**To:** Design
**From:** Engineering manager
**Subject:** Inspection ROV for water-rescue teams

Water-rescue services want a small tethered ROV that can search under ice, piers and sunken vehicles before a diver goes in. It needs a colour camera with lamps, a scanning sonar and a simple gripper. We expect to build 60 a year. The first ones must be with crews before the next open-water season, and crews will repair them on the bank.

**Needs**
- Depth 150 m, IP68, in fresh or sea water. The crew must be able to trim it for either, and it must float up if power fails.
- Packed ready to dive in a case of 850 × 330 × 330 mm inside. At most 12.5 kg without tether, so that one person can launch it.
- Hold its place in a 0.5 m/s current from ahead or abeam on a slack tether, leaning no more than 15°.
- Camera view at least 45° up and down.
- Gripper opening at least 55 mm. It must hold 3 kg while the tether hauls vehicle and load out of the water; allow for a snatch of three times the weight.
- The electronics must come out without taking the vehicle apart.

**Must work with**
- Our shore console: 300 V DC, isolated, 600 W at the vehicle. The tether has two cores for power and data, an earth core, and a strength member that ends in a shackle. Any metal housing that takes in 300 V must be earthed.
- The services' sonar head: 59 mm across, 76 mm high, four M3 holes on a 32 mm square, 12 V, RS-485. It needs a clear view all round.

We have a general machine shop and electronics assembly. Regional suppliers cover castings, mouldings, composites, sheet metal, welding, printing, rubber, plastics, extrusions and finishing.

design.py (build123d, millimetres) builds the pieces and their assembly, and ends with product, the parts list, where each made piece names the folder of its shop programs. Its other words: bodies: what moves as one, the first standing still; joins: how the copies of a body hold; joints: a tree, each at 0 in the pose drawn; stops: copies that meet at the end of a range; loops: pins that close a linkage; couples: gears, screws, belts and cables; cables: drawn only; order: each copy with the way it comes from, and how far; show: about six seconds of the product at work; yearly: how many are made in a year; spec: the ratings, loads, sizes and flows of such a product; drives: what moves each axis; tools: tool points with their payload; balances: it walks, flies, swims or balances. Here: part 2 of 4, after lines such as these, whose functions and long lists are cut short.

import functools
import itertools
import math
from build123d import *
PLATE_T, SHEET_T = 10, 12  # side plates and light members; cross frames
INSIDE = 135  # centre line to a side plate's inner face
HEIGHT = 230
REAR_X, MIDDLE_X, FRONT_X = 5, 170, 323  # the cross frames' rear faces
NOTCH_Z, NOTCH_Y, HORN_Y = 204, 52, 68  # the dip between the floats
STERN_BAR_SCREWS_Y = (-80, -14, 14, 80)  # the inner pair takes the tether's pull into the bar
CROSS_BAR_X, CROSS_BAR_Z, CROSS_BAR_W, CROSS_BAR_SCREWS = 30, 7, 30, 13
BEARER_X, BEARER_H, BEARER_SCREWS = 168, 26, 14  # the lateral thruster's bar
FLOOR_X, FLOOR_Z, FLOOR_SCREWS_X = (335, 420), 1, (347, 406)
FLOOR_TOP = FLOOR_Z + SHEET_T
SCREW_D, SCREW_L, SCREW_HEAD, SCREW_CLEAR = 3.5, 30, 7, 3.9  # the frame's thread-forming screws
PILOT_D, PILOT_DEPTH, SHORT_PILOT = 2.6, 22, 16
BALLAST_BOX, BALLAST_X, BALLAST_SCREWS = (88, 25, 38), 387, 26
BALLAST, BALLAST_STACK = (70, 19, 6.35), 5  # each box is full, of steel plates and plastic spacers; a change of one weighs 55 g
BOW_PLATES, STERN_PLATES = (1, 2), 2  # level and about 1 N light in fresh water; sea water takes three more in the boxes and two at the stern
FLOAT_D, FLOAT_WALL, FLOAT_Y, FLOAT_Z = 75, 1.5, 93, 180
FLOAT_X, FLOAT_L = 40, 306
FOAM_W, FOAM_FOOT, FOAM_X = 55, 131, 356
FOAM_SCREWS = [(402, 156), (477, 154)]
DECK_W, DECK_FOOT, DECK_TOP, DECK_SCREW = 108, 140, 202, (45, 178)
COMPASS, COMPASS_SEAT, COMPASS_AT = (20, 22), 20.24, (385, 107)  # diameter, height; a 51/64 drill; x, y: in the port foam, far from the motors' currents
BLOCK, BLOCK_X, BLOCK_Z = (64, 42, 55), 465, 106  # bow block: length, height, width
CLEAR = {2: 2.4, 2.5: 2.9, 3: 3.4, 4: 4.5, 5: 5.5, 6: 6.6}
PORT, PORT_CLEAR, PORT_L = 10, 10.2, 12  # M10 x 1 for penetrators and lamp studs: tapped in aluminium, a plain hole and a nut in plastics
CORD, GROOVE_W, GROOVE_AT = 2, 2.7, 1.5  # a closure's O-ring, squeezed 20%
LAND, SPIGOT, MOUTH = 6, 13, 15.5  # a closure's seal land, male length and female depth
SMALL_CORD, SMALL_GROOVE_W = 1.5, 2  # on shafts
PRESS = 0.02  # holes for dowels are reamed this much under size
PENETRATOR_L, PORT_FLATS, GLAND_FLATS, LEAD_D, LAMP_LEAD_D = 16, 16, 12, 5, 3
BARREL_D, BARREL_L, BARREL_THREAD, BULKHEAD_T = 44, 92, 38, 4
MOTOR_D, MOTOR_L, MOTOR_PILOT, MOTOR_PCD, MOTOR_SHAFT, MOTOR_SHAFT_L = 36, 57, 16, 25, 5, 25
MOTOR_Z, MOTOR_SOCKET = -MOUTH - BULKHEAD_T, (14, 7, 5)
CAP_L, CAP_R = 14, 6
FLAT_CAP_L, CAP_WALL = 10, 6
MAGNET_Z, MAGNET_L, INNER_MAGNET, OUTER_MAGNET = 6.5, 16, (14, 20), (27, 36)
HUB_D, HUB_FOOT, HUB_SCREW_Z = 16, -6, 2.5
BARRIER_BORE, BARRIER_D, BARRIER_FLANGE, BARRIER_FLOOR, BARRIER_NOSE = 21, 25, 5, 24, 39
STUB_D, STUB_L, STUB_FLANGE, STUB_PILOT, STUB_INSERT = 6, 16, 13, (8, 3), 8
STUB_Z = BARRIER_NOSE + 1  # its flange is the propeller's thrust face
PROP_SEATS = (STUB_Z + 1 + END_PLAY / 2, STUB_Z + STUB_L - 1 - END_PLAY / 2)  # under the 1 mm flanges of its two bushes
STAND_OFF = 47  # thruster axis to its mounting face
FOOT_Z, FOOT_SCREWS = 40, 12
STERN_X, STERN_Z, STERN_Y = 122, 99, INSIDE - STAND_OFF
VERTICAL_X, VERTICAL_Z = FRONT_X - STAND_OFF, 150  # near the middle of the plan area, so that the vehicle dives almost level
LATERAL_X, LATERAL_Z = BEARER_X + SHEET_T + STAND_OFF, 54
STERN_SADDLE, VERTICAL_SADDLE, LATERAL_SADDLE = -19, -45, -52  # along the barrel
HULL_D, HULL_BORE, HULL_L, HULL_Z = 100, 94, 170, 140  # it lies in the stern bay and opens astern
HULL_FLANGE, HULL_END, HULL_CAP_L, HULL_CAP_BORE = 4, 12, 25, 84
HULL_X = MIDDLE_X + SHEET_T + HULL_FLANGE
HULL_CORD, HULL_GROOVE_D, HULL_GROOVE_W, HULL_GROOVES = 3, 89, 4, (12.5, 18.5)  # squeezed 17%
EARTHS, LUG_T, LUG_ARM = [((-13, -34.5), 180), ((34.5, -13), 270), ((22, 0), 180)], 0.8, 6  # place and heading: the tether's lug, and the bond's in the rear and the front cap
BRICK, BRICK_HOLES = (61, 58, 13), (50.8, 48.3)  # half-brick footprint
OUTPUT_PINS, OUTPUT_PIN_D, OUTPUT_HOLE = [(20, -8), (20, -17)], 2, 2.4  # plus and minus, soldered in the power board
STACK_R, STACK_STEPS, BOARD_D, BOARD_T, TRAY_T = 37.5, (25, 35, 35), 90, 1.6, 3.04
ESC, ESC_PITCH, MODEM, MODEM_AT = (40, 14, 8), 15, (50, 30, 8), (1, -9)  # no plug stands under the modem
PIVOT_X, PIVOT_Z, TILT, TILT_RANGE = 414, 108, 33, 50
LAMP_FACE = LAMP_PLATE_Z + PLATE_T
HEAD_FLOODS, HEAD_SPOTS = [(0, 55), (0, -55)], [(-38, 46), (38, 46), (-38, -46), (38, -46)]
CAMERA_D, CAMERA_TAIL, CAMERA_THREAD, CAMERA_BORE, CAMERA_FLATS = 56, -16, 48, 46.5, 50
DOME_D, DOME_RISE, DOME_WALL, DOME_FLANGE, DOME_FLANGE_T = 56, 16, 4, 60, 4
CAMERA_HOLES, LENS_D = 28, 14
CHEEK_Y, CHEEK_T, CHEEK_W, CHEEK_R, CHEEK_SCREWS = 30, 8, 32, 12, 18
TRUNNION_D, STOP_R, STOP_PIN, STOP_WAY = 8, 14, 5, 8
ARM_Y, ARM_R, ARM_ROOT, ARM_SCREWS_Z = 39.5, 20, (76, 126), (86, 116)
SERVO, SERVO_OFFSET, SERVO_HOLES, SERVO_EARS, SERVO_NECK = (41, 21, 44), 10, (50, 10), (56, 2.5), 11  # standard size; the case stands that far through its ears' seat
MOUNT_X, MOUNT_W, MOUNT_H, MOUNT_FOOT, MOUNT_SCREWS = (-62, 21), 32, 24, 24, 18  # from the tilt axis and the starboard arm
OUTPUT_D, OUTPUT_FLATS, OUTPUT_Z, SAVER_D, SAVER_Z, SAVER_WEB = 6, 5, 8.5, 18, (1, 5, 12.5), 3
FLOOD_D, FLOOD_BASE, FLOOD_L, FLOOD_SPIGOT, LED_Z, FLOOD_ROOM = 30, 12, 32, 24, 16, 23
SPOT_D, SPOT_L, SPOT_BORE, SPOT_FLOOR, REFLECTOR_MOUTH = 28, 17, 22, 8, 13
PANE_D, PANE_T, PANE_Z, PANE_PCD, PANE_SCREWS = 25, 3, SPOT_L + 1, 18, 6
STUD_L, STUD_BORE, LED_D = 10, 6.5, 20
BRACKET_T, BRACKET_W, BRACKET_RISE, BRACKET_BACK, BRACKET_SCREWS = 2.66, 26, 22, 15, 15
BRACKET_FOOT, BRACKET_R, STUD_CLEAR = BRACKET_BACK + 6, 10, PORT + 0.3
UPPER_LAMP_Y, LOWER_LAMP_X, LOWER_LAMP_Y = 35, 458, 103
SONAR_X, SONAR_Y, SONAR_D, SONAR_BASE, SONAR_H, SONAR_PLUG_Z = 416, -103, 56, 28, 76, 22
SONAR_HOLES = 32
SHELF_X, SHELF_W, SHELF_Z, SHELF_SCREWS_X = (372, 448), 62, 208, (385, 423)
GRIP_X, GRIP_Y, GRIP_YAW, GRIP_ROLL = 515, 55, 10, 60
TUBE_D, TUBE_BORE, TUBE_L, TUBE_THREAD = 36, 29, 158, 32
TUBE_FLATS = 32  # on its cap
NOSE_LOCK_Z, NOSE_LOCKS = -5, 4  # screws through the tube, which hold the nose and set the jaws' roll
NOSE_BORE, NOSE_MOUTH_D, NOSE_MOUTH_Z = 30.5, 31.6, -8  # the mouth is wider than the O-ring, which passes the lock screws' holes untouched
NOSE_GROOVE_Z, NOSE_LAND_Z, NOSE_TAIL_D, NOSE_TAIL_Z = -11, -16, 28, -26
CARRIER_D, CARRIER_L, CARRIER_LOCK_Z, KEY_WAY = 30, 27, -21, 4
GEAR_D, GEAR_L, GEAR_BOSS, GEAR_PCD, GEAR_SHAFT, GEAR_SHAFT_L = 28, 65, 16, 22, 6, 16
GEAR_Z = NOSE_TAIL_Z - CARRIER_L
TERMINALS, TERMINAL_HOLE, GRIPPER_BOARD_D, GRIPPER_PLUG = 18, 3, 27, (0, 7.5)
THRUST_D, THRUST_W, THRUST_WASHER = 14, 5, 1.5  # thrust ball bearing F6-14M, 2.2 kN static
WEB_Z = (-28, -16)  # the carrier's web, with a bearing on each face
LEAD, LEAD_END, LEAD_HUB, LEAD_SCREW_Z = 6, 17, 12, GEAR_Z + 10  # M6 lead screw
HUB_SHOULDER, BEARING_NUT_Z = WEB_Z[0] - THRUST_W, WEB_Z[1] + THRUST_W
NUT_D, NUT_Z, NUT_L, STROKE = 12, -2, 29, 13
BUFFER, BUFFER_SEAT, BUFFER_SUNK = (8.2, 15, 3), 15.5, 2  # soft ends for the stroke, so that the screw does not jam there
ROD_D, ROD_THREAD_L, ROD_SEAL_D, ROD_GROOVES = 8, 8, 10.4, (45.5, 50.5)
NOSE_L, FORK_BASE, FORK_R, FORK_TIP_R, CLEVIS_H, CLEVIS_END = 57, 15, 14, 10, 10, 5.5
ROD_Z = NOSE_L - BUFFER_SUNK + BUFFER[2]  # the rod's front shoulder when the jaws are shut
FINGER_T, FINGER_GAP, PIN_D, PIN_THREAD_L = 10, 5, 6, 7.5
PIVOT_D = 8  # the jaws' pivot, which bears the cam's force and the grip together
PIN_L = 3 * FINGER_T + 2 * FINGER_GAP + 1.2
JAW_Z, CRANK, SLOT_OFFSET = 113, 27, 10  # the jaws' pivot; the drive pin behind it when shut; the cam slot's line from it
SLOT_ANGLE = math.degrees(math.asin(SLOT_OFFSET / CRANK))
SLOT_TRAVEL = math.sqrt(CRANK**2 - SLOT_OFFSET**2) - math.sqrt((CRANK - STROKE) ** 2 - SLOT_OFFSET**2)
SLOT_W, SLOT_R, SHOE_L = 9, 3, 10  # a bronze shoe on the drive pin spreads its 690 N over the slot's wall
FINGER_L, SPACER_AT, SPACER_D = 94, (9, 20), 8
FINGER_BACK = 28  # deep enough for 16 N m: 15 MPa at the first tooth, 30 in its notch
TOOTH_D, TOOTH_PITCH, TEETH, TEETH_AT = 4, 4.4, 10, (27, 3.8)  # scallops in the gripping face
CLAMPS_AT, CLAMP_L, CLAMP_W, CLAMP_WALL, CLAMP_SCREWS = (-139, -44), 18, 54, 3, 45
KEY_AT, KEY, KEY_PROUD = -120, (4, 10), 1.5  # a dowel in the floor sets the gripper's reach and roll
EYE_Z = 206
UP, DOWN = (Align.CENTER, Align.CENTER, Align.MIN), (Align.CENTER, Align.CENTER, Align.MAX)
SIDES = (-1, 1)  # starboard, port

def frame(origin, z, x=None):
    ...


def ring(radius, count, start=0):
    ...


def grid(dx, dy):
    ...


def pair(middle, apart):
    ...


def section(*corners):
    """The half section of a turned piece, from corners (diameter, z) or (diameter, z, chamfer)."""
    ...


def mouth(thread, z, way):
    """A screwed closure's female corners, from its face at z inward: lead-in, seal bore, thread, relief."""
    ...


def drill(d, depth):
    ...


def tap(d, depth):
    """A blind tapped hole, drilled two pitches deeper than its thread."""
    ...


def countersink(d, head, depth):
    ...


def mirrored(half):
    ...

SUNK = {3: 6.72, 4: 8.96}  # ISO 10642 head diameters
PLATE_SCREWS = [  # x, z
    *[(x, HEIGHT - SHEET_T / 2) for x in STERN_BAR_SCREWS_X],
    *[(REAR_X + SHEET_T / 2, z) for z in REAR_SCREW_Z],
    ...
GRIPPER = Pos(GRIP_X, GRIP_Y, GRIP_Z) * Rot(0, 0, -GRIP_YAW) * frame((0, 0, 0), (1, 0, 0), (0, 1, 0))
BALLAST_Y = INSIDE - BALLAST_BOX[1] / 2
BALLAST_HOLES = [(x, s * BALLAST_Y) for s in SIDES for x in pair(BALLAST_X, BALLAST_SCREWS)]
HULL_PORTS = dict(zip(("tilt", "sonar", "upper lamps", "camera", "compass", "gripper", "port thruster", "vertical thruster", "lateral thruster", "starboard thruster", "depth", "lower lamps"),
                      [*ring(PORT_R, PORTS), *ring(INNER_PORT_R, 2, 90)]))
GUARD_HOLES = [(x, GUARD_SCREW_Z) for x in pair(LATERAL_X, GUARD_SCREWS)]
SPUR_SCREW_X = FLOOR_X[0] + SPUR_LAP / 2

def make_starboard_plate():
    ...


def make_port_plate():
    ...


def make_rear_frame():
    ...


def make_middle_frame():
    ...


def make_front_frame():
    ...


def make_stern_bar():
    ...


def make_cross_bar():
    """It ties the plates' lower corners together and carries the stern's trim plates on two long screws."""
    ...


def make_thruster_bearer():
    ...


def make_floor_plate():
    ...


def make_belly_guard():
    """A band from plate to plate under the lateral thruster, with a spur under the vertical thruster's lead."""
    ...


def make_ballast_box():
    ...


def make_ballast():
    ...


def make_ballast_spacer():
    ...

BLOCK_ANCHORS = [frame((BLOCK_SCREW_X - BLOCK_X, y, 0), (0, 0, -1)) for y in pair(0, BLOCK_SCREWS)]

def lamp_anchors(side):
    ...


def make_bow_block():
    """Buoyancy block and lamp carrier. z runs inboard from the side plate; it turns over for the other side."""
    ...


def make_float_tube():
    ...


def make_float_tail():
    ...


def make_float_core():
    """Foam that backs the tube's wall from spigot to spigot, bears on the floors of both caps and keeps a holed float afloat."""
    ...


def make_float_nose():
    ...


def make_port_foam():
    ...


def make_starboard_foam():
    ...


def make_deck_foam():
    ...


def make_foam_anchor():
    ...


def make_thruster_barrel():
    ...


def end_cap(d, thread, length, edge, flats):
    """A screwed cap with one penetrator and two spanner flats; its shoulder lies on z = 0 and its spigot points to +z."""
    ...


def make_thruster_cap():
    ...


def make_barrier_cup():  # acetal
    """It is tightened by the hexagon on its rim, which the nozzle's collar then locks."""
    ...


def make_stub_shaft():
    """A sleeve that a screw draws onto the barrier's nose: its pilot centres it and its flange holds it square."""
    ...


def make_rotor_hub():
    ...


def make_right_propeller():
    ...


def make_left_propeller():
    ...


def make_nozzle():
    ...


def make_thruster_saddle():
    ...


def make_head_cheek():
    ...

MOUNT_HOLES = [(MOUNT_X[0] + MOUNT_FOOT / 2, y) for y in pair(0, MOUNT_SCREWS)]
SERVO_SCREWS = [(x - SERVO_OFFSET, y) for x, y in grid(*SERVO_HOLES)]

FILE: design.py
def make_servo_mount():
    """Its foot stands on the starboard arm, and its plate holds the servo over the tilt axis."""
    rear, front = MOUNT_X
    with BuildPart() as mount:
        with BuildSketch():
            with Locations((rear, 0)):
                RectangleRounded(front - rear, MOUNT_W, 4, align=(Align.MIN, Align.CENTER))
            with Locations((-SERVO_OFFSET, 0)):
                RectangleRounded(SERVO[0] + 0.5, SERVO[1] + 0.5, 3, mode=Mode.SUBTRACT)
        extrude(amount=MOUNT_H)
        with Locations((rear + MOUNT_FOOT, 0, 0)):
            Box(front - rear, MOUNT_W, MOUNT_H - PLATE_T, align=(Align.MIN, Align.CENTER, Align.MIN), mode=Mode.SUBTRACT)
        with Locations(*[(x, y, MOUNT_H) for x, y in MOUNT_HOLES]):
            drill(PILOT_D, MOUNT_H)
        with Locations(*[(x, y, MOUNT_H) for x, y in SERVO_SCREWS]):
            drill(3, PLATE_T)  # M3
    return mount.part


JOURNAL_D, TILT_PIN_L = TRUNNION_D - 0.05, ARM_Y + PLATE_T - CHEEK_Y
TRUNNION_FLAT, FLAT_L = 3.4, CHEEK_T - 1  # from the axis


def make_tilt_pin():
    with BuildPart() as pin:
        revolve(section((0, 0), (JOURNAL_D, 0, 0.5), (JOURNAL_D, TILT_PIN_L, 0.5), (0, TILT_PIN_L)), Axis.Z)
        with Locations((-TRUNNION_FLAT, 0, 0)):
            Box(2, TRUNNION_D, FLAT_L, align=(Align.MAX, Align.CENTER, Align.MIN), mode=Mode.SUBTRACT)
    return pin.part


# ---- Lamps

STUD = [(STUD_BORE, -STUD_L), (PORT, -STUD_L, 0.6), (PORT, -1.6), (PORT - 1.4, -1.6), (PORT - 1.4, 0)]


def make_flood_lamp_base():
    with BuildPart() as base:
        revolve(section(*STUD, (FLOOD_D, 0, 0.5), (FLOOD_D, FLOOD_BASE), (FLOOD_SPIGOT, FLOOD_BASE), (FLOOD_SPIGOT, LED_Z, 0.5), (STUD_BORE, LED_Z)), Axis.Z)
    return base.part


def make_flood_lamp_glass():
    with BuildPart() as glass:
        revolve(section((0, FLOOD_L), (FLOOD_D, FLOOD_L), (FLOOD_D, FLOOD_BASE), (FLOOD_SPIGOT + 0.2, FLOOD_BASE, 0.4), (FLOOD_SPIGOT + 0.2, FLOOD_ROOM), (0, FLOOD_ROOM)), Axis.Z)
        fillet(glass.edges().group_by(Axis.Z)[-1], 3)
    return glass.part


def make_spot_lamp_body():
    with BuildPart() as body:
        revolve(section(*STUD, (SPOT_D, 0, 0.5), (SPOT_D, SPOT_L, 0.5), (SPOT_BORE, SPOT_L, 0.4), (SPOT_BORE, SPOT_FLOOR), (STUD_BORE, SPOT_FLOOR)), Axis.Z)
    return body.part


PANE_HOLES = ring(PANE_PCD / 2, PANE_SCREWS)


def make_spot_reflector():
    with BuildPart() as cone:
        revolve(section((8, SPOT_FLOOR + 3), (SPOT_BORE - 0.1, SPOT_FLOOR + 3, 0.5), (SPOT_BORE - 0.1, SPOT_L), (PANE_D, SPOT_L), (PANE_D, PANE_Z, 0.3), (REFLECTOR_MOUTH, PANE_Z), (8, SPOT_FLOOR + 4)), Axis.Z)
        with Locations(*[(x, y, PANE_Z) for x, y in PANE_HOLES]):
            tap(2, 4)
    return cone.part


def make_spot_window():
    with BuildPart() as pane:
        Cylinder(PANE_D / 2, PANE_T, align=UP)
        with Locations(*[(x, y, PANE_T) for x, y in PANE_HOLES]):
            drill(CLEAR[2], PANE_T)
    return pane.part


def make_lamp_bracket():
    """Its foot lies on z = 0, and the lamp seats on x = 0."""
    top = BRACKET_RISE + BRACKET_W / 2
    with BuildPart() as bracket:
        with BuildSketch(Plane.XZ) as side:
            Polygon((-BRACKET_FOOT, 0), (0, 0), (0, top), (-BRACKET_T, top), (-BRACKET_T, BRACKET_T), (-BRACKET_FOOT, BRACKET_T), align=None)
            fillet(side.vertices().sort_by_distance((-BRACKET_T, BRACKET_T))[0], BRACKET_T)
            fillet(side.vertices().sort_by_distance((0, 0))[0], 2 * BRACKET_T)
        extrude(amount=BRACKET_W / 2, both=True)
        fillet(bracket.edges().filter_by(Axis.X).group_by(Axis.Z)[-1], BRACKET_R)
        with Locations(frame((0, 0, BRACKET_RISE), (1, 0, 0))):
            drill(STUD_CLEAR, BRACKET_T)
        with Locations(*[(-BRACKET_BACK, y, BRACKET_T) for y in pair(0, BRACKET_SCREWS)]):
            drill(SCREW_CLEAR, BRACKET_T)
    return bracket.part


# ---- Gripper

NOSE_LOCK_PLACES = [frame((x, y, NOSE_LOCK_Z), (x, y, 0)) for x, y in ring(TUBE_D / 2, NOSE_LOCKS)]  # on the tube, square to its key
CARRIER_LOCK_PLACES = [frame((x, y, CARRIER_LOCK_Z), (x, y, 0)) for x, y in ring(NOSE_TAIL_D / 2, 4)[:2]]  # at right angles, so that they draw the carrier's boss against the bore


def make_gripper_tube():
    with BuildPart() as tube:
        revolve(section((TUBE_D, -TUBE_L, 0.3), (TUBE_D, 0, 0.3), (NOSE_MOUTH_D, 0, 0.3), (NOSE_MOUTH_D, NOSE_MOUTH_Z - 0.2), (NOSE_BORE, NOSE_MOUTH_Z - 2), (NOSE_BORE, GEAR_Z - 1), (TUBE_BORE, GEAR_Z - 2),
                        (TUBE_BORE, MOUTH - TUBE_L), *reversed(mouth(TUBE_THREAD, -TUBE_L, 1))), Axis.Z)
        with Locations(*NOSE_LOCK_PLACES):
            countersink(CLEAR[3], SUNK[3], 4)
        with Locations(frame((0, -TUBE_D / 2, KEY_AT), (0, -1, 0))):
            drill(KEY[0] + 0.1, KEY_PROUD + 0.3)
    return tube.part


def make_gripper_cap():
    return end_cap(TUBE_D, TUBE_THREAD, FLAT_CAP_L, 3, TUBE_FLATS)


GUIDE_Z = NUT_Z + NUT_L + STROKE + BUFFER[2]


def make_gripper_nose():
    """It carries the whole drive, and plugs into the tube."""
    collar, land, root, floor = NOSE_MOUTH_D - 0.1, NOSE_BORE - 0.1, NOSE_BORE - 1.6 * CORD, NOSE_L - BUFFER_SUNK
    plug = [(collar, 0), (collar, NOSE_MOUTH_Z, 0.3), (land, NOSE_MOUTH_Z), (land, NOSE_GROOVE_Z), (root, NOSE_GROOVE_Z), (root, NOSE_GROOVE_Z - GROOVE_W), (land, NOSE_GROOVE_Z - GROOVE_W),
            (land, NOSE_LAND_Z, 0.5), (NOSE_TAIL_D, NOSE_LAND_Z), (NOSE_TAIL_D, NOSE_TAIL_Z, 0.3)]
    grooves = [corner for z in ROD_GROOVES for corner in ((ROD_D, z), (ROD_SEAL_D, z), (ROD_SEAL_D, z + SMALL_GROOVE_W), (ROD_D, z + SMALL_GROOVE_W))]
    with BuildPart() as nose:
        revolve(section((TUBE_D, NOSE_L, 0.5), (TUBE_D, 0, 0.3), *plug, (BUFFER_SEAT, NOSE_TAIL_Z, 0.4),
                        (BUFFER_SEAT, GUIDE_Z), (ROD_D, GUIDE_Z), *grooves, (ROD_D, floor, 0.4), (BUFFER_SEAT, floor), (BUFFER_SEAT, NOSE_L)), Axis.Z)
        with Locations(*[(x, y, NOSE_L) for x, y in ring(FORK_R, 4)]):
            tap(3, 8)
        with Locations(*[Rot(0, 0, -GRIP_ROLL) * place * Pos(0, 0, (collar - TUBE_D) / 2) for place in NOSE_LOCK_PLACES]):
            tap(3, 4.5)
        with Locations(*CARRIER_LOCK_PLACES):
            countersink(CLEAR[4], SUNK[4], NOSE_TAIL_D / 2)
    return nose.part


CARRIER_GRIP, CARRIER_SINK = 16, 6  # under the motor screws' heads; round them


def make_motor_carrier():
    """Its web takes the screw's thrust both ways. The coupling's set screw is tightened last, through the hole in its side, so that no thrust reaches the gearbox."""
    boss, seat, way = BUFFER_SEAT - 0.04, THRUST_D + 0.2, LEAD + 0.5
    with BuildPart() as carrier:
        revolve(section((CARRIER_D, GEAR_Z, 0.5), (CARRIER_D, NOSE_TAIL_Z, 0.3), (boss, NOSE_TAIL_Z), (boss, WEB_Z[1], 0.4), (way, WEB_Z[1]), (way, WEB_Z[0]), (seat, WEB_Z[0]),
                        (seat, GEAR_Z + 2.5), (GEAR_BOSS + 0.1, GEAR_Z + 2.5), (GEAR_BOSS + 0.1, GEAR_Z, 0.3)), Axis.Z)
        with Locations(*[(x, y, NOSE_TAIL_Z) for x, y in ring(GEAR_PCD / 2, 4, 45)]):
            drill(CLEAR[3], CARRIER_L)
            drill(CARRIER_SINK, CARRIER_L - CARRIER_GRIP)
        with Locations(*CARRIER_LOCK_PLACES):
            drill(4, NOSE_TAIL_D / 2 - 2.2)  # M4
        with Locations(frame((CARRIER_D / 2, 0, LEAD_SCREW_Z), (1, 0, 0))):
            drill(KEY_WAY, CARRIER_D / 2)
    return carrier.part


def make_gripper_board():
    with BuildPart() as board:
        Cylinder(GRIPPER_BOARD_D / 2, BOARD_T, align=UP)
        with Locations(*[(x, 0, BOARD_T) for x in pair(0, TERMINALS)]):
            drill(TERMINAL_HOLE, BOARD_T)
    return board.part


def make_lead_screw():
    foot, floor = GEAR_Z + 3, GEAR_Z + GEAR_SHAFT_L + 1.5
    with BuildPart() as screw:
        revolve(section((0, LEAD_END), (LEAD, LEAD_END, 0.7), (LEAD, HUB_SHOULDER), (LEAD_HUB, HUB_SHOULDER, 0.3), (LEAD_HUB, foot, 0.4), (GEAR_SHAFT, foot, 0.3), (GEAR_SHAFT, floor), (0, floor)), Axis.Z)
        with Locations(frame((LEAD_HUB / 2, 0, LEAD_SCREW_Z), (1, 0, 0))):
            drill(3, LEAD_HUB / 2)  # M3 set screw
    return screw.part


def make_drive_nut():
    with BuildPart() as nut:
        revolve(section((NUT_D, NUT_Z, 0.5), (NUT_D, NUT_Z + NUT_L, 0.5), (LEAD, NUT_Z + NUT_L), (LEAD, NUT_Z)), Axis.Z)
    return nut.part


def make_push_rod():
    rear, neck = NUT_Z + NUT_L, LEAD - 1.5
    with BuildPart() as rod:
        revolve(section((0, rear - ROD_THREAD_L), (LEAD, rear - ROD_THREAD_L, 0.7), (LEAD, rear - 1.6), (neck, rear - 1.6), (neck, rear), (ROD_D - 0.05, rear, 0.5), (ROD_D - 0.05, ROD_Z, 0.5),
                        (neck, ROD_Z), (neck, ROD_Z + 1.6), (LEAD, ROD_Z + 1.6), (LEAD, ROD_Z + ROD_THREAD_L, 0.7), (0, ROD_Z + ROD_THREAD_L)), Axis.Z)
    return rod.part


PRONGS = (FINGER_T + 0.8, FINGER_T + 2 * FINGER_GAP - 0.6)  # inside and outside, in the gaps between the fingers


def make_clevis():
    """It lies flat: x across the gripper, y along it from the rod's shoulder."""
    pin = JAW_Z - CRANK - ROD_Z
    with BuildPart() as clevis:
        with BuildSketch() as plan:
            Rectangle(PRONGS[1], pin + CLEVIS_END, align=(Align.CENTER, Align.MIN))
            with Locations((0, ROD_THREAD_L)):
                RectangleRounded(PRONGS[0], 2 * pin, 2, align=(Align.CENTER, Align.MIN), mode=Mode.SUBTRACT)
        extrude(amount=CLEVIS_H / 2, both=True)
        with Locations(frame((0, 0, 0), (0, -1, 0))):
            drill(LEAD, ROD_THREAD_L)  # M6
        with Locations(frame((PRONGS[1] / 2, pin, 0), (1, 0, 0))):
            drill(PIN_D - PRESS, PRONGS[1])
    return clevis.part


def make_jaw_fork():
    base = NOSE_L + FORK_BASE
    with BuildPart() as fork:
        with BuildSketch(Plane.YZ):
            with BuildLine():
                Polyline(*mirrored([(FORK_TIP_R, JAW_Z), (FORK_R, JAW_Z - 8), (FORK_R, base)]))
                ThreePointArc((-FORK_TIP_R, JAW_Z), (0, JAW_Z + FORK_TIP_R), (FORK_TIP_R, JAW_Z))
            make_face()
        extrude(amount=PRONGS[1] / 2, both=True)
        with Locations((0, 0, base)):
            Box(PRONGS[0], TUBE_D, JAW_Z, align=UP, mode=Mode.SUBTRACT)
        revolve(section((0, ROD_Z + 0.4), (BUFFER_SEAT, ROD_Z + 0.4), (BUFFER_SEAT, NOSE_L), (TUBE_D, NOSE_L), (TUBE_D, base, 0.5), (0, base)), Axis.Z)
        with Locations((0, 0, NOSE_L)):
            Box(PRONGS[1] + 0.6, CLEVIS_H + 0.5, JAW_Z - CRANK + STROKE + CLEVIS_END + 1 - NOSE_L, align=UP, mode=Mode.SUBTRACT)  # the clevis's way, which keys the rod
        with Locations(*[(x, y, base) for x, y in ring(FORK_R, 4)]):
            drill(CLEAR[3], FORK_BASE)
        with Locations(frame((PRONGS[1] / 2, 0, JAW_Z), (1, 0, 0))):
            drill(PIVOT_D - PRESS, PRONGS[1])
    return fork.part


def finger_outline():
    """x runs from the pivot to the tip, y the way it opens."""
    with BuildSketch() as side:
        with BuildLine():
            Polyline((64, 5), (18, 4), (3, -14), (-CRANK - 7, -12), (-CRANK - 11.5, 1.5), (-16, FINGER_BACK), (26, FINGER_BACK), (70, 18.5))
            ThreePointArc((70, 18.5), (85.5, 10.5), (FINGER_L, -4))
            Line((FINGER_L, -4), (FINGER_L - 7, -4))
            ThreePointArc((FINGER_L - 7, -4), (77, 3), (64, 5))
        make_face()
        fillet(side.vertices().filter_by_position(Axis.X, -2 * CRANK, 30), 8)
        fillet(side.vertices().filter_by_position(Axis.X, FINGER_L - 8, FINGER_L + 1), 2)
    return side.sketch


SHOE_SHUT = Location((-CRANK, 0), SLOT_ANGLE)  # in its finger


def make_finger():
    with BuildPart() as finger:
        with BuildSketch():
            add(finger_outline())
            with Locations(SHOE_SHUT * Pos(SLOT_TRAVEL / 2, 0)):
                RectangleRounded(SLOT_TRAVEL + SHOE_L + 1, SLOT_W, SLOT_R, mode=Mode.SUBTRACT)  # cam slot
        extrude(amount=FINGER_T / 2, both=True)
        with Locations((0, 0, FINGER_T / 2)):
            drill(PIVOT_D + 0.1, FINGER_T)
        with Locations((*SPACER_AT, FINGER_T / 2)):
            drill(CLEAR[3], FINGER_T)
        with Locations(*[(TEETH_AT[0] + k * TOOTH_PITCH, TEETH_AT[1], FINGER_T / 2) for k in range(TEETH)]):
            drill(TOOTH_D, FINGER_T)
    return finger.part


def make_cam_shoe():
    with BuildPart() as shoe:
        with BuildSketch():
            RectangleRounded(SHOE_L, SLOT_W - 0.1, SLOT_R - 0.5)
            Circle(PIN_D / 2 + 0.05, mode=Mode.SUBTRACT)
        extrude(amount=FINGER_T / 2, both=True)
    return shoe.part


SPACER_L = FINGER_T + 2 * FINGER_GAP


def make_jaw_spacer():
    with BuildPart() as spacer:
        revolve(section((SPACER_D, -SPACER_L / 2, 0.3), (SPACER_D, SPACER_L / 2, 0.3), (3, SPACER_L / 2), (3, -SPACER_L / 2)), Axis.Z)  # M3 through
    return spacer.part


def tapped_pin(d):
    """A screw and a washer at each end keep it in, and the outer fingers on."""
    with BuildPart() as pin:
        revolve(section((0, -PIN_L / 2), (d, -PIN_L / 2, 0.3), (d, PIN_L / 2, 0.3), (0, PIN_L / 2)), Axis.Z)
        with Locations(*[frame((0, 0, s * PIN_L / 2), (0, 0, s)) for s in SIDES]):
            tap(4, PIN_THREAD_L)
    return pin.part


def make_jaw_pin():
    return tapped_pin(PIN_D)


def make_pivot_pin():
    return tapped_pin(PIVOT_D)


def make_gripper_clamp():
    """A saddle that presses the tube onto the floor plate; its feet stay 0.5 clear of the plate."""
    foot = 0.5 - TUBE_D / 2
    with BuildPart() as clamp:
        with BuildSketch() as arch:
            Rectangle(CLAMP_W, -foot, align=(Align.CENTER, Align.MAX))
            Circle(TUBE_D / 2 + CLAMP_WALL)
            with Locations((0, -TUBE_D / 2)):
                SlotCenterToCenter(TUBE_D, TUBE_D, rotation=90, mode=Mode.SUBTRACT)
            fillet([v for v in arch.vertices() if abs(v.Y) < 0.1 and TUBE_D / 2 + 1 < abs(v.X) < CLAMP_W / 2 - 1], 3.6)
            fillet([v for v in arch.vertices() if abs(v.Y) < 0.1 and abs(v.X) > CLAMP_W / 2 - 1], 2)
        extrude(amount=CLAMP_L / 2, both=True)
        with Locations(*[frame((x, foot, 0), (0, -1, 0)) for x in pair(0, CLAMP_SCREWS)]):
            tap(4, 13.6)
    return clamp.part


# ---- Standard parts


def make_socket_screw(d, length, head, high, key, button=False):
    with BuildPart() as screw:
        Cylinder(d / 2, length, align=DOWN)
        Cylinder(head / 2, high, align=UP)
        fillet(screw.edges().group_by(Axis.Z)[-1], (0.8 if button else 0.1) * high)
        with BuildSketch(Plane.XY.offset(high)):
            RegularPolygon(key / 2, 6, major_radius=False)
        extrude(amount=-0.55 * high, mode=Mode.SUBTRACT)
    return screw.part


def make_cap_screw(d, length):
    return make_socket_screw(d, length, {2: 3.8, 3: 5.5, 4: 7, 5: 8.5}[d], d, {2: 1.5, 3: 2.5, 4: 3, 5: 4}[d])


def make_button_screw(d, length):
    return make_socket_screw(d, length, 1.9 * d, 0.55 * d, {2.5: 1.5, 3: 2, 4: 2.5}[d], True)


def make_sunk_screw(d, length):
    with BuildPart() as screw:
        revolve(section((0, 0), (SUNK[d], 0), (d, (d - SUNK[d]) / 2), (d, -length, 0.1 * d), (0, -length)), Axis.Z)
        with BuildSketch():
            RegularPolygon({3: 2, 4: 2.5}[d] / 2, 6, major_radius=False)
        extrude(amount=-0.44 * d, mode=Mode.SUBTRACT)
    return screw.part


def make_forming_screw(length, pan=False):
    head = [(0, 2.9), (4.5, 2.9), (6.6, 1.6), (6.6, 0), (SCREW_D, 0)] if pan else [(0, 0), (SCREW_HEAD, 0), (SCREW_D, (SCREW_D - SCREW_HEAD) / 2)]
    with BuildPart() as screw:
        revolve(section(*head, (SCREW_D, 3.5 - length), (0.5, -length), (0, -length)), Axis.Z)
        with Locations((0, 0, head[0][1])):
            for angle in (0, 90):
                Box(3.6, 0.8, 1.3, rotation=(0, 0, angle), align=DOWN, mode=Mode.SUBTRACT)
    return screw.part


def make_set_screw(d, length):
    with BuildPart() as screw:
        revolve(section((0, 0), (d, 0), (d, -length, 0.12 * d), (0, -length)), Axis.Z)
        with BuildSketch():
            RegularPolygon(d / 4, 6, major_radius=False)
        extrude(amount=-0.39 * length, mode=Mode.SUBTRACT)
    return screw.part


def make_nut(d, flats, high):
    with BuildPart() as nut:
        with BuildSketch():
            RegularPolygon(flats / 2, 6, major_radius=False)
            Circle(d / 2, mode=Mode.SUBTRACT)
        extrude(amount=high)
    return nut.part


def make_ring(bore, outside, high):
    with BuildPart() as part:
        Cylinder(outside / 2, high, align=UP)
        Cylinder(bore / 2, high, align=UP, mode=Mode.SUBTRACT)
    return part.part


def make_housing_washer():  # a thrust ball bearing's fixed washer
    return make_ring(LEAD + 0.2, THRUST_D, THRUST_WASHER)


def make_shaft_washer():
    bore, cage = LEAD + 1, THRUST_D - 1
    with BuildPart() as washer:
        revolve(section((bore, THRUST_WASHER), (cage, THRUST_WASHER), (cage, THRUST_W - THRUST_WASHER), (THRUST_D - 0.2, THRUST_W - THRUST_WASHER), (THRUST_D - 0.2, THRUST_W),
                        (LEAD, THRUST_W), (LEAD, THRUST_W - THRUST_WASHER), (bore, THRUST_W - THRUST_WASHER)), Axis.Z)
    return washer.part


def make_o_ring(bore, cord):
    with BuildPart() as seal:
        Torus((bore + cord) / 2, cord / 2)
    return seal.part


def make_dowel(d, length):
    with BuildPart() as pin:
        revolve(section((0, 0), (d, 0, 0.1 * d), (d, length, 0.1 * d), (0, length)), Axis.Z)
    return pin.part


def make_bush(bore, length, flange):
    seat = bore + 2.06  # as sold, oversize for a reamed hole
    with BuildPart() as bush:
        revolve(section((bore + 0.05, 1), (flange, 1), (flange, 0), (seat, 0), (seat, 1 - length, 0.4), (bore + 0.05, 1 - length)), Axis.Z)
    return bush.part


def make_insert(d, length):
    with BuildPart() as insert:
        revolve(section((d, 0), (d + 1, 0), (d + 1, -length), (d, -length)), Axis.Z)
    return insert.part


def make_standoff(length):
    with BuildPart() as standoff:
        with BuildSketch():
            RegularPolygon(5.5 / 2, 6, major_radius=False, rotation=30)
        extrude(amount=length)
        revolve(section((0, 0), (2.35, 0), (2.35, -0.75), (3, -0.75), (3, -6, 0.3), (0, -6)), Axis.Z)
        with Locations((0, 0, length)):
            drill(3, 7)
    return standoff.part


def make_lock_nut(d, flats, high):
    with BuildPart() as nut:
        add(make_nut(d, flats, 0.64 * high))
        add(make_ring(d, flats - 0.4, high))
    return nut.part


def make_eye_bolt():
    with BuildPart() as eye:
        Cylinder(3, 22, align=DOWN)
        Cone(10, 8, 6, align=UP)
        with Locations((0, 0, 19)):
            Torus(14, 4, rotation=(90, 0, 0))
    return eye.part


# ---- Bought units


def port_fitting(length, neck=13):
    """A hexagon body with an M10 x 1 stem, which seals on an O-ring of its own in its face."""
    with BuildPart() as fitting:
        with BuildSketch():
            RegularPolygon(PORT_FLATS / 2, 6, major_radius=False)
        extrude(amount=6)
        revolve(section((0, -PORT_L), (PORT, -PORT_L, 0.6), (PORT, 0), (neck, 0), (neck, length, 1), (0, length)), Axis.Z)
    return fitting.part


def make_penetrator(d):
    """The lead runs through whole, and turns and slides in it until the gland nut squeezes its seal."""
    with BuildPart() as gland:
        add(port_fitting(PENETRATOR_L, GLAND_FLATS - 0.5))
        with BuildSketch(Plane.XY.offset(8)):
            RegularPolygon(GLAND_FLATS / 2, 6, major_radius=False)
        extrude(amount=6)
        with Locations((0, 0, PENETRATOR_L)):
            drill(d, PENETRATOR_L + PORT_L)
    return gland.part


def make_potted_penetrator():
    """Its short lead is potted in: it is tightened once, with a deep socket, and has no gland nut."""
    with BuildPart() as fitting:
        add(port_fitting(8))
        with Locations((0, 0, 8)):
            drill(LAMP_LEAD_D, 8 + PORT_L)
    return fitting.part


def make_vent_plug():
    return port_fitting(14)


def make_depth_sensor():
    with BuildPart() as sensor:
        add(port_fitting(8))
        with Locations((0, 0, 8)):
            drill(3, 2)
    return sensor.part


def make_tether_socket():
    """Its back, with the three cores, lies dry inside the hull."""
    with BuildPart() as socket:
        add(port_fitting(26))
        with Locations((0, 0, 26)):
            drill(10, 12)
        with Locations(*[(x, y, 14) for x, y in ring(2.6, 3, 60)]):
            Cylinder(0.75, 8, align=UP)
        with Locations((4.6, 0, 14)):
            Box(1.6, 1.6, 11, align=UP)  # key
    return socket.part


def make_thruster_motor():
    with BuildPart() as motor:
        revolve(section((MOTOR_SHAFT + 0.2, 2), (MOTOR_PILOT, 2, 0.3), (MOTOR_PILOT, 0), (MOTOR_D, 0, 0.5), (MOTOR_D, -MOTOR_L, 1), (0, -MOTOR_L), (0, 6 - MOTOR_L), (19, 6 - MOTOR_L), (19, -7), (MOTOR_SHAFT + 0.2, -7)), Axis.Z)
        with Locations(*ring(MOTOR_PCD / 2, 4, 45)):
            drill(3, 6)
        with Locations((0, 0, -MOTOR_L)):
            Box(*MOTOR_SOCKET, align=DOWN)  # the lead's keyed socket
    return motor.part


def make_thruster_motor_rotor():
    with BuildPart() as rotor:
        revolve(section((0, MOTOR_SHAFT_L), (MOTOR_SHAFT, MOTOR_SHAFT_L, 0.4), (MOTOR_SHAFT, -7.2), (18, -7.2), (18, 6.2 - MOTOR_L), (0, 6.2 - MOTOR_L)), Axis.Z)
        with Locations((MOTOR_SHAFT / 2 - 0.5, 0, MOTOR_SHAFT_L)):
            Box(2, MOTOR_SHAFT, 12, align=(Align.MIN, Align.CENTER, Align.MAX), mode=Mode.SUBTRACT)
    return rotor.part


def make_gear_motor():
    with BuildPart() as motor:
        revolve(section((GEAR_SHAFT + 0.2, 2), (GEAR_BOSS, 2), (GEAR_BOSS, 0), (GEAR_D, 0, 0.4), (GEAR_D, -27), (GEAR_D - 0.3, -27), (GEAR_D - 0.3, -GEAR_L, 0.8), (9, -GEAR_L), (9, -GEAR_L - 2), (0, -GEAR_L - 2),
                        (0, -5.2), (GEAR_SHAFT + 0.2, -5.2)), Axis.Z)
        with Locations(*ring(GEAR_PCD / 2, 4, 45)):
            drill(3, 5)
        with Locations(*[(x, 0, -GEAR_L) for x in pair(0, TERMINALS)]):
            Box(0.5, 2.8, 6, align=DOWN)  # 2.8 mm solder tabs
    return motor.part


def make_gear_motor_shaft():
    with BuildPart() as shaft:
        revolve(section((0, GEAR_SHAFT_L), (GEAR_SHAFT, GEAR_SHAFT_L, 0.4), (GEAR_SHAFT, -5), (0, -5)), Axis.Z)
        with Locations((GEAR_SHAFT / 2 - 0.5, 0, GEAR_SHAFT_L)):
            Box(2, GEAR_SHAFT, 12, align=(Align.MIN, Align.CENTER, Align.MAX), mode=Mode.SUBTRACT)
    return shaft.part

def make_servo():
    """On the tilt axis, with its ears on the mount; the output points to -z."""
    top = MOUNT_H - SERVO_NECK
    with BuildPart() as case:
        with BuildSketch(Plane.XY.offset(top)):
            with Locations((-SERVO_OFFSET, 0)):
                RectangleRounded(*SERVO[:2], 3)
        extrude(amount=SERVO[2])
        with BuildSketch(Plane.XY.offset(MOUNT_H)):
            with Locations((-SERVO_OFFSET, 0)):
                RectangleRounded(SERVO_EARS[0], SERVO[1], 2)
            with Locations(*SERVO_SCREWS):
                Circle(CLEAR[3] / 2, mode=Mode.SUBTRACT)
        extrude(amount=SERVO_EARS[1])
        revolve(section((0, top), (OUTPUT_D + 0.1, top), (OUTPUT_D + 0.1, top + 4), (14.2, top + 4), (14.2, top + 6.2), (0, top + 6.2)), Axis.Z, mode=Mode.SUBTRACT)
    return case.part


def output_end(play):
    with BuildSketch(Plane.XY.offset(OUTPUT_Z)) as end:
        Circle((OUTPUT_D + play) / 2)
        Rectangle(OUTPUT_FLATS + play, 2 * OUTPUT_D, mode=Mode.INTERSECT)
    return end.sketch


def make_servo_output():
    gear = MOUNT_H - SERVO_NECK + 4.1
    with BuildPart() as output:
        extrude(output_end(0), amount=SAVER_Z[2] - OUTPUT_Z)
        revolve(section((0, SAVER_Z[2]), (OUTPUT_D, SAVER_Z[2]), (OUTPUT_D, gear), (14, gear), (14, gear + 2), (0, gear + 2)), Axis.Z)
        with Locations(frame((0, 0, OUTPUT_Z), (0, 0, -1))):
            drill(3, 7)
    return output.part


def make_servo_saver():
    """A horn whose spring lets its arm give way to a knock; the arm takes the starboard cheek's pin."""
    foot, arm, top = SAVER_Z
    with BuildPart() as saver:
        with BuildSketch(Plane.XY.offset(foot)):
            SlotCenterPoint((STOP_R / 2, 0), (STOP_R, 0), 2 * STOP_PIN)
            with Locations((STOP_R, 0)):
                Circle(STOP_PIN / 2 + 0.03, mode=Mode.SUBTRACT)
        extrude(amount=arm - foot)
        with Locations((0, 0, foot)):
            Cylinder(SAVER_D / 2, top - foot, align=UP)
        extrude(output_end(0.04), amount=top - OUTPUT_Z, mode=Mode.SUBTRACT)
        with Locations(frame((0, 0, foot), (0, 0, -1))):
            drill(7, OUTPUT_Z - SAVER_WEB - foot)
            drill(CLEAR[3], top)
    return saver.part


def make_camera():
    """Its four posts seat on z = 0, and the lens looks along +z."""
    with BuildPart() as camera:
        with BuildSketch(Plane.XY.offset(-6)):
            RectangleRounded(32, 32, 2)
        extrude(amount=-8)
        with Locations(*grid(CAMERA_HOLES, CAMERA_HOLES)):
            Cylinder(1.9, 6, align=DOWN)
            drill(2, 6)
        revolve(section((0, -6), (LENS_D + 3, -6), (LENS_D + 3, 8), (LENS_D, 8), (LENS_D, 18, 0.5), (10, 18), (8, 17), (0, 17)), Axis.Z)
    return camera.part


def make_dome():
    radius = (DOME_D**2 / 4 + DOME_RISE**2) / (2 * DOME_RISE)
    centre = DOME_FLANGE_T + DOME_RISE - radius
    with BuildPart() as dome:
        with BuildSketch(Plane.XZ):
            with Locations((0, centre)):
                Circle(radius)
            Rectangle(DOME_FLANGE, 2 * DOME_FLANGE_T)
            with Locations((0, centre)):
                Circle(radius - DOME_WALL, mode=Mode.SUBTRACT)
            with Locations((CAMERA_BORE / 2, 0)):
                Rectangle(10, DOME_FLANGE_T + 1, align=Align.MIN)
            with BuildLine():
                Polyline((0, 0), (DOME_FLANGE / 2, 0), (DOME_FLANGE / 2, DOME_FLANGE_T), (DOME_D / 2, DOME_FLANGE_T), (DOME_D / 2, radius), (0, radius), close=True)
            make_face(mode=Mode.INTERSECT)
        revolve(axis=Axis.Z)
    return dome.part


def make_lead_seal():
    with BuildPart() as bush:
        with BuildSketch():
            Circle(STUD_BORE / 2)
            SlotOverall(2 * LAMP_LEAD_D, LAMP_LEAD_D, mode=Mode.SUBTRACT)
        extrude(amount=STUD_L + SPOT_FLOOR)
    return bush.part


def led_face(z):
    """The corners over an LED module that lies at z, from its rim to its middle."""
    return [(LED_D, z), (LED_D, z + 1.6), (6, z + 1.6), (6, z + 2.7), (2.4, z + 4.5), (0, z + 4.5)]


def make_led():
    with BuildPart() as led:
        revolve(section((0, 0), *led_face(0)), Axis.Z)
    return led.part


def make_flood_potting():  # the lamps are filled solid, so that no joint of theirs holds back the water
    with BuildPart() as resin:
        revolve(section(*led_face(LED_Z), (0, FLOOD_ROOM), (FLOOD_SPIGOT + 0.2, FLOOD_ROOM), (FLOOD_SPIGOT + 0.2, LED_Z)), Axis.Z)
    return resin.part


def make_spot_potting():
    with BuildPart() as resin:
        revolve(section(*led_face(SPOT_FLOOR), (0, PANE_Z), (REFLECTOR_MOUTH, PANE_Z), (8, SPOT_FLOOR + 4), (8, SPOT_FLOOR + 3), (SPOT_BORE, SPOT_FLOOR + 3), (SPOT_BORE, SPOT_FLOOR)), Axis.Z)
    return resin.part


def make_compass():
    with BuildPart() as pod:
        revolve(section((0, 0), (COMPASS[0], 0, 0.5), (COMPASS[0], COMPASS[1], 1), (0, COMPASS[1])), Axis.Z)
    return pod.part


def make_sonar():
    with BuildPart() as sonar:
        revolve(section((0, 0), (SONAR_D + 3, 0, 1), (SONAR_D + 3, SONAR_BASE, 1), (SONAR_D, SONAR_BASE), (SONAR_D, SONAR_H), (0, SONAR_H)), Axis.Z)
        fillet(sonar.edges().group_by(Axis.Z)[-1], 8)
        with Locations((0, 0, SONAR_H - 6)):
            drill(SONAR_D - 8, 32)  # the boot's oil-filled room
            drill(6.2, 50)
            drill(2, SONAR_H)
        with Locations(frame((-SONAR_D / 2 + 4, 0, SONAR_PLUG_Z), (-1, 0, 0))):
            Cylinder(5.5, 26, align=UP)
        with Locations(frame((-SONAR_D / 2 - 6, 0, SONAR_PLUG_Z), (-1, 0, 0))):
            Cylinder(8, 13, align=UP)  # the plug's locking ring
        with Locations(*[frame((x, y, 0), (0, 0, -1)) for x, y in grid(SONAR_HOLES, SONAR_HOLES)]):
            drill(3, 8)
    return sonar.part


def make_sonar_transducer():
    with BuildPart() as array:
        with Locations((0, 0, SONAR_H - 8)):
            Box(12, 40, 26, align=DOWN)
            Cylinder(3, 47.8, align=DOWN)
    return array.part


def make_converter():
    with BuildPart() as brick:
        with BuildSketch():
            RectangleRounded(*BRICK[:2], 4)
            with Locations(*grid(*BRICK_HOLES)):
                Circle(CLEAR[3] / 2, mode=Mode.SUBTRACT)
        extrude(amount=BRICK[2])
        with Locations((-20, 0, BRICK[2])):
            Box(10, 24, 8, align=UP)  # input terminals
        with Locations(*[(x, y, BRICK[2]) for x, y in OUTPUT_PINS]):
            Cylinder(2, STACK_STEPS[0] - BRICK[2], align=UP)
            Cylinder(OUTPUT_PIN_D / 2, STACK_STEPS[0] - BRICK[2] + BOARD_T + 1.5, align=UP)
    return brick.part


def make_module(size):
    with BuildPart() as module:
        Box(*size, align=UP)
        fillet(module.edges().filter_by(Axis.Z), 1.5)
    return module.part


def make_earth_lug():
    with BuildPart() as lug:
        with BuildSketch():
            Circle(3.25)
            SlotCenterPoint((LUG_ARM / 2, 0), (LUG_ARM, 0), 3.4)
            Circle(1.6, mode=Mode.SUBTRACT)
        extrude(amount=LUG_T)
        with Locations((LUG_ARM, 0, 9)):
            Cylinder(1.7, 9, align=DOWN)
            drill(1.7, 6)
    return lug.part


def make_anode():
    with BuildPart() as anode:
        revolve(section((CLEAR[4], 0), (30, 0), (28, 8, 1), (9, 8), (9, 4), (CLEAR[4], 4)), Axis.Z)
    return anode.part


# ---- Where the units stand

THRUSTER_NAMES = ["starboard thruster", "port thruster", "vertical thruster", "lateral thruster"]
THRUSTERS = [
    *[frame((STERN_X, s * STERN_Y, STERN_Z), (-1, 0, 0), (0, s, 0)) for s in SIDES],
    frame((VERTICAL_X, 0, VERTICAL_Z), (0, 0, 1), (1, 0, 0)),
    frame((LATERAL_X, 0, LATERAL_Z), (0, 1, 0), (-1, 0, 0)),
]
SADDLES = [t * Pos(0, 0, z) for t, z in zip(THRUSTERS, (STERN_SADDLE, STERN_SADDLE, VERTICAL_SADDLE, LATERAL_SADDLE))]
FLIP = Rot(180, 0, 0)
HULL = frame((HULL_X, 0, HULL_Z), (-1, 0, 0), (0, -1, 0))
STACK = HULL * Pos(0, 0, HULL_L) * FLIP  # the rear cap, and the electronics that draw out with it
TIERS = list(itertools.accumulate([HULL_END, *[step + t for step, t in zip(STACK_STEPS, (BOARD_T, TRAY_T, BOARD_T))]]))  # faces that the standoffs and the last screws stand on
LUGS = [cap * Pos(*at, HULL_END) * Rot(0, 0, turn) for cap, (at, turn) in zip((STACK, STACK, HULL), EARTHS)]
FLOATS = [frame((FLOAT_X, s * FLOAT_Y, FLOAT_Z), (1, 0, 0), (0, 1, 0)) for s in SIDES]
TILTED = Pos(PIVOT_X, 0, PIVOT_Z) * Rot(0, -TILT, 0)
HEAD = TILTED * frame((0, 0, 0), (1, 0, 0), (0, 1, 0))
CHEEKS = [TILTED * frame((0, s * CHEEK_Y, 0), (0, s, 0), (1, 0, 0)) for s in SIDES]
TILT_DRIVE = frame((PIVOT_X, -ARM_Y - PLATE_T, PIVOT_Z), (0, -1, 0), (1, 0, 0))
TILT_OUTPUT = CHEEKS[0] * Pos(0, 0, TILT_PIN_L)
BRACKETS = [
    *[Pos(FRONT_X + SHEET_T / 2 + BRACKET_BACK, s * UPPER_LAMP_Y, NOTCH_Z) for s in SIDES],
    *[Pos(LOWER_LAMP_X, s * LOWER_LAMP_Y, BLOCK_Z - BLOCK[1] / 2) * FLIP for s in SIDES],
]
FLOODS = [*[HEAD * Pos(x, y, LAMP_FACE) for x, y in HEAD_FLOODS], *[b * frame((0, 0, BRACKET_RISE), (1, 0, 0), (0, 1, 0)) for b in BRACKETS]]
SPOTS = [HEAD * Pos(x, y, LAMP_FACE) for x, y in HEAD_SPOTS]
SONAR = Pos(SONAR_X, SONAR_Y, SHELF_Z + PLATE_T)
GRIP = GRIPPER * Rot(0, 0, GRIP_ROLL)
MOTOR_TAIL = GRIP * Pos(0, 0, GEAR_Z - GEAR_L - 3.5) * FLIP
THRUST_BEARINGS = [GRIP * Pos(0, 0, WEB_Z[0]) * FLIP, GRIP * Pos(0, 0, WEB_Z[1])]  # the rear one takes the grip, the front one the opening push
FINGERS = [*[GRIP * frame((s * (FINGER_T + FINGER_GAP), 0, JAW_Z), (-1, 0, 0), (0, 0, 1)) for s in SIDES], GRIP * frame((0, 0, JAW_Z), (1, 0, 0), (0, 0, 1))]
SHOES = [f * SHOE_SHUT for f in FINGERS]
JAW_SPACER = GRIP * frame((0, SPACER_AT[1], JAW_Z + SPACER_AT[0]), (1, 0, 0))
JAW_PINS = [GRIP * frame((0, 0, z), (1, 0, 0)) for z in (JAW_Z, JAW_Z - CRANK)]  # the pivot and the drive pin
THICK_LEADS, THIN_LEADS = [*THRUSTER_NAMES, "camera", "gripper", "tilt", "sonar"], ["upper lamps", "compass"]
HULL_GLANDS = {name: HULL * Pos(*at) * FLIP for name, at in HULL_PORTS.items()}
CAP_GLANDS = [*[t * Pos(0, 0, -BARREL_L - CAP_L) * FLIP for t in THRUSTERS], HEAD * Pos(0, 0, CAMERA_TAIL - FLAT_CAP_L) * FLIP, GRIP * Pos(0, 0, -TUBE_L - FLAT_CAP_L) * FLIP]
BLOCKS = [frame((BLOCK_X, s * INSIDE, BLOCK_Z), (0, -s, 0), (1, 0, 0)) for s in SIDES]
ANCHORS = [
    *[frame((x, s * INSIDE, z), (0, s, 0)) for s in SIDES for x, z in FOAM_SCREWS],
    *[block * at for s, block in zip(SIDES, BLOCKS) for at in (*BLOCK_ANCHORS, *lamp_anchors(s))],
    *[frame((FRONT_X, s * DECK_SCREW[0], DECK_SCREW[1]), (1, 0, 0)) for s in SIDES],
]
BOX_STACKS = [[Pos(BALLAST_X, s * BALLAST_Y, FLOOR_TOP + k * BALLAST[2]) for k in range(BALLAST_STACK)] for s in SIDES]
TRIM = Pos(CROSS_BAR_X, 0, CROSS_BAR_Z + PLATE_T) * Rot(0, 0, 90)
TRIM_STACK = [TRIM * Pos(0, 0, k * BALLAST[2]) for k in range(STERN_PLATES)]
SEAL_AT = GROOVE_AT + GROOVE_W / 2


def outside(side, x, z):
    return frame((x, side * (INSIDE + PLATE_T), z), (0, side, 0))


def across(x):
    return Plane.YZ.offset(x).location


if __name__ == "__main__":
    ballast, ballast_spacer, ballast_box, bow_block, anchor = make_ballast(), make_ballast_spacer(), make_ballast_box(), make_bow_block(), make_foam_anchor()
    float_tube, float_core, float_tail, float_nose = make_float_tube(), make_float_core(), make_float_tail(), make_float_nose()
    barrel, thruster_cap, barrier, rotor_hub, nozzle, saddle = make_thruster_barrel(), make_thruster_cap(), make_barrier_cup(), make_rotor_hub(), make_nozzle(), make_thruster_saddle()
    motor, motor_rotor, right_propeller, stub_shaft = make_thruster_motor(), make_thruster_motor_rotor(), make_right_propeller(), make_stub_shaft()
    inner_magnet, outer_magnet, propeller_bush = make_ring(*INNER_MAGNET, MAGNET_L), make_ring(*OUTER_MAGNET, MAGNET_L), make_bush(STUB_D, 6, 12)
    cheek, tilt_pin, tilt_bush, finger, clamp, bracket = make_head_cheek(), make_tilt_pin(), make_bush(TRUNNION_D, 10, 15), make_finger(), make_gripper_clamp(), make_lamp_bracket()
    led, flood_potting, spot_potting, penetrator, small_penetrator = make_led(), make_flood_potting(), make_spot_potting(), make_penetrator(LEAD_D), make_penetrator(LAMP_LEAD_D)
    flood_base, flood_glass, spot_body, reflector, spot_window = make_flood_lamp_base(), make_flood_lamp_glass(), make_spot_lamp_body(), make_spot_reflector(), make_spot_window()
    frame_screw, pan_screw, bracket_screw = make_forming_screw(SCREW_L), make_forming_screw(SCREW_L, True), make_forming_screw(16, True)
    sunk_3x6, sunk_3x16, sunk_4x10, sunk_4x20, sunk_4x25, sunk_4x50 = (make_sunk_screw(*size) for size in ((3, 6), (3, 16), (4, 10), (4, 20), (4, 25), (4, 50)))
    cap_2x6, cap_2x8, cap_3x10, cap_3x20, cap_4x25, cap_4x30, cap_5x12 = (make_cap_screw(*size) for size in ((2, 6), (2, 8), (3, 10), (3, 20), (4, 25), (4, 30), (5, 12)))
    button_3x6, button_3x8, button_3x16, bezel_screw = make_button_screw(3, 6), make_button_screw(3, 8), make_button_screw(3, 16), make_button_screw(2.5, 16)
    set_4x5, set_4x8, insert, port_nut = make_set_screw(4, 5), make_set_screw(4, 8), make_insert(3, 6), make_nut(PORT, PORT_FLATS, 5)
    short_standoff, standoff, lug, trim_nut = make_standoff(STACK_STEPS[0]), make_standoff(STACK_STEPS[1]), make_earth_lug(), make_lock_nut(4, 7, 5)
    washer_4, washer_5, driver, lead_seal = make_ring(4.3, 9, 0.8), make_ring(5.3, 15, 1.2), make_module(ESC), make_lead_seal()
    barrel_seal, hull_seal = make_o_ring(BARREL_THREAD - 2, CORD), make_o_ring(HULL_GROOVE_D, HULL_CORD)
    housing_washer, shaft_washer, shoe, pin_washer = make_housing_washer(), make_shaft_washer(), make_cam_shoe(), make_ring(4.3, 12, 1)
    rod_seal, stub_insert, buffer, pin_screw = make_o_ring(ROD_D - 0.5, SMALL_CORD), make_insert(4, STUB_INSERT), make_ring(*BUFFER), make_button_screw(4, 6)
    float_mounts = [f * Pos(0, 0, REAR_X - FLOAT_X) * FLIP for f in FLOATS]
    feet = [t * frame((STAND_OFF, y, FOOT_Z), (1, 0, 0)) for t in THRUSTERS for y in pair(0, FOOT_SCREWS)]

    assembly = Compound(children=[
        frame((0, -INSIDE, 0), (0, -1, 0), (1, 0, 0)) * make_starboard_plate(),  # Starboard plate-1
        frame((0, INSIDE, 0), (0, -1, 0), (1, 0, 0)) * make_port_plate(),  # Port plate-1
        across(REAR_X) * make_rear_frame(),  # Rear frame-1
        across(MIDDLE_X) * make_middle_frame(),  # Middle frame-1
        across(FRONT_X) * make_front_frame(),  # Front frame-1
        across(BEARER_X) * Pos(0, LATERAL_Z) * make_thruster_bearer(),  # Thruster bearer-1
        Pos(0, 0, HEIGHT - SHEET_T) * make_stern_bar(),  # Stern bar-1
        Pos(CROSS_BAR_X, 0, CROSS_BAR_Z) * make_cross_bar(),  # Cross bar-1
        Pos(0, 0, FLOOR_Z) * make_floor_plate(),  # Floor plate-1
        Pos(LATERAL_X, 0, FLOOR_Z) * make_belly_guard(),  # Belly guard-1
        *[outside(s, x, z) * sunk_3x16 for s in SIDES for x, z in GUARD_HOLES],  # Guard screw
        Pos(SPUR_SCREW_X, 0, FLOOR_Z) * FLIP * sunk_4x20,  # Spur screw-1
        Pos(SPUR_SCREW_X, 0, FLOOR_TOP) * trim_nut,  # Spur nut-1
        *[at * ballast for at in (*[at for stack, count in zip(BOX_STACKS, BOW_PLATES) for at in stack[:count]], *TRIM_STACK)],  # Ballast
        *[at * ballast_spacer for stack, count in zip(BOX_STACKS, BOW_PLATES) for at in stack[count:]],  # Ballast spacer
        *[TRIM * Pos(x, 0, -PLATE_T) * FLIP * sunk_4x50 for x in pair(0, BALLAST_SCREWS)],  # Trim screw
        *[TRIM * Pos(x, 0, STERN_PLATES * BALLAST[2]) * trim_nut for x in pair(0, BALLAST_SCREWS)],  # Trim nut
        *[Pos(BALLAST_X, s * BALLAST_Y, FLOOR_TOP) * ballast_box for s in SIDES],  # Ballast box
        *[Pos(x, y, FLOOR_TOP + BALLAST_BOX[2]) * sunk_4x50 for x, y in BALLAST_HOLES],  # Ballast screw
        *[b * bow_block for b in BLOCKS],  # Bow block
        *[outside(s, x, z) * frame_screw for s in SIDES for x, z in PLATE_SCREWS],  # Plate screw
        *[Pos(REAR_X + SHEET_T / 2, y, HEIGHT) * frame_screw for y in STERN_BAR_SCREWS_Y],  # Stern bar screw
        across(REAR_X) * Pos(0, EYE_Z, 0) * FLIP * make_eye_bolt(),  # Tether eye-1
        across(REAR_X) * Pos(0, EYE_Z, SHEET_T) * make_ring(6.4, 12, 1.6),  # Eye washer-1
        across(REAR_X) * Pos(0, EYE_Z, SHEET_T + 1.6) * make_nut(6, 10, 7),  # Eye nut-1

        *[f * float_tube for f in FLOATS],  # Float tube
        *[f * float_core for f in FLOATS],  # Float core
        *[f * float_tail for f in FLOATS],  # Float tail
        *[f * Pos(0, 0, FLOAT_L) * FLIP * float_nose for f in FLOATS],  # Float nose
        *[m * washer_5 for m in float_mounts],  # Float washer
        *[m * Pos(0, 0, 1.2) * cap_5x12 for m in float_mounts],  # Float screw
        frame((0, INSIDE, 0), (0, -1, 0), (1, 0, 0)) * make_port_foam(),  # Port foam-1
        frame((0, -INSIDE, 0), (0, -1, 0), (1, 0, 0)) * make_starboard_foam(),  # Starboard foam-1
        make_deck_foam(),  # Deck foam-1
        *[across(FRONT_X + SHEET_T) * Pos(s * DECK_SCREW[0], DECK_SCREW[1]) * frame_screw for s in SIDES],  # Deck screw
        *[at * anchor for at in ANCHORS],  # Foam anchor
        Pos(*COMPASS_AT, FOAM_FOOT) * make_compass(),  # Compass and gyro-1

        *[t * barrel for t in THRUSTERS],  # Thruster barrel
        *[t * Pos(0, 0, MOTOR_Z) * motor for t in THRUSTERS],  # Thruster motor
        *[t * Pos(0, 0, MOTOR_Z) * motor_rotor for t in THRUSTERS],  # Thruster motor rotor
        *[t * Pos(x, y, -MOUTH) * button_3x8 for t in THRUSTERS for x, y in ring(MOTOR_PCD / 2, 4, 45)],  # Motor screw
        *[t * rotor_hub for t in THRUSTERS],  # Rotor hub
        *[t * frame((MOTOR_SHAFT / 2 - 0.5 + 5, 0, HUB_SCREW_Z), (1, 0, 0)) * set_4x5 for t in THRUSTERS],  # Hub set screw
        *[t * Pos(0, 0, MAGNET_Z) * inner_magnet for t in THRUSTERS],  # Inner magnet
        *[t * barrier for t in THRUSTERS],  # Barrier cup
        *[t * Pos(0, 0, -BARREL_L) * thruster_cap for t in THRUSTERS],  # Thruster cap
        *[t * Pos(0, 0, z) * barrel_seal for t in THRUSTERS for z in (-SEAL_AT, SEAL_AT - BARREL_L)],  # Barrel O-ring
        *[t * Pos(0, 0, MAGNET_Z) * outer_magnet for t in THRUSTERS],  # Outer magnet
        THRUSTERS[0] * make_left_propeller(),  # Left propeller-1
        *[t * right_propeller for t in THRUSTERS[1:]],  # Right propeller
        *[t * place * propeller_bush for t in THRUSTERS for place in (Pos(0, 0, PROP_SEATS[0]) * FLIP, Pos(0, 0, PROP_SEATS[1]))],  # Propeller bush
        *[t * Pos(0, 0, BARRIER_NOSE - STUB_PILOT[1]) * stub_insert for t in THRUSTERS],  # Stub insert
        *[t * stub_shaft for t in THRUSTERS],  # Stub shaft
        *[t * Pos(0, 0, STUB_Z + STUB_L) * washer_4 for t in THRUSTERS],  # Thrust washer
        *[t * Pos(0, 0, STUB_Z + STUB_L + 0.8) * cap_4x30 for t in THRUSTERS],  # Stub screw
        *[t * nozzle for t in THRUSTERS],  # Nozzle
        *[f * insert for f in feet],  # Nozzle insert
        *[f * Pos(0, 0, PLATE_T if k < 4 else SHEET_T) * sunk_3x16 for k, f in enumerate(feet)],  # Nozzle screw
        *[s * saddle for s in SADDLES],  # Thruster saddle
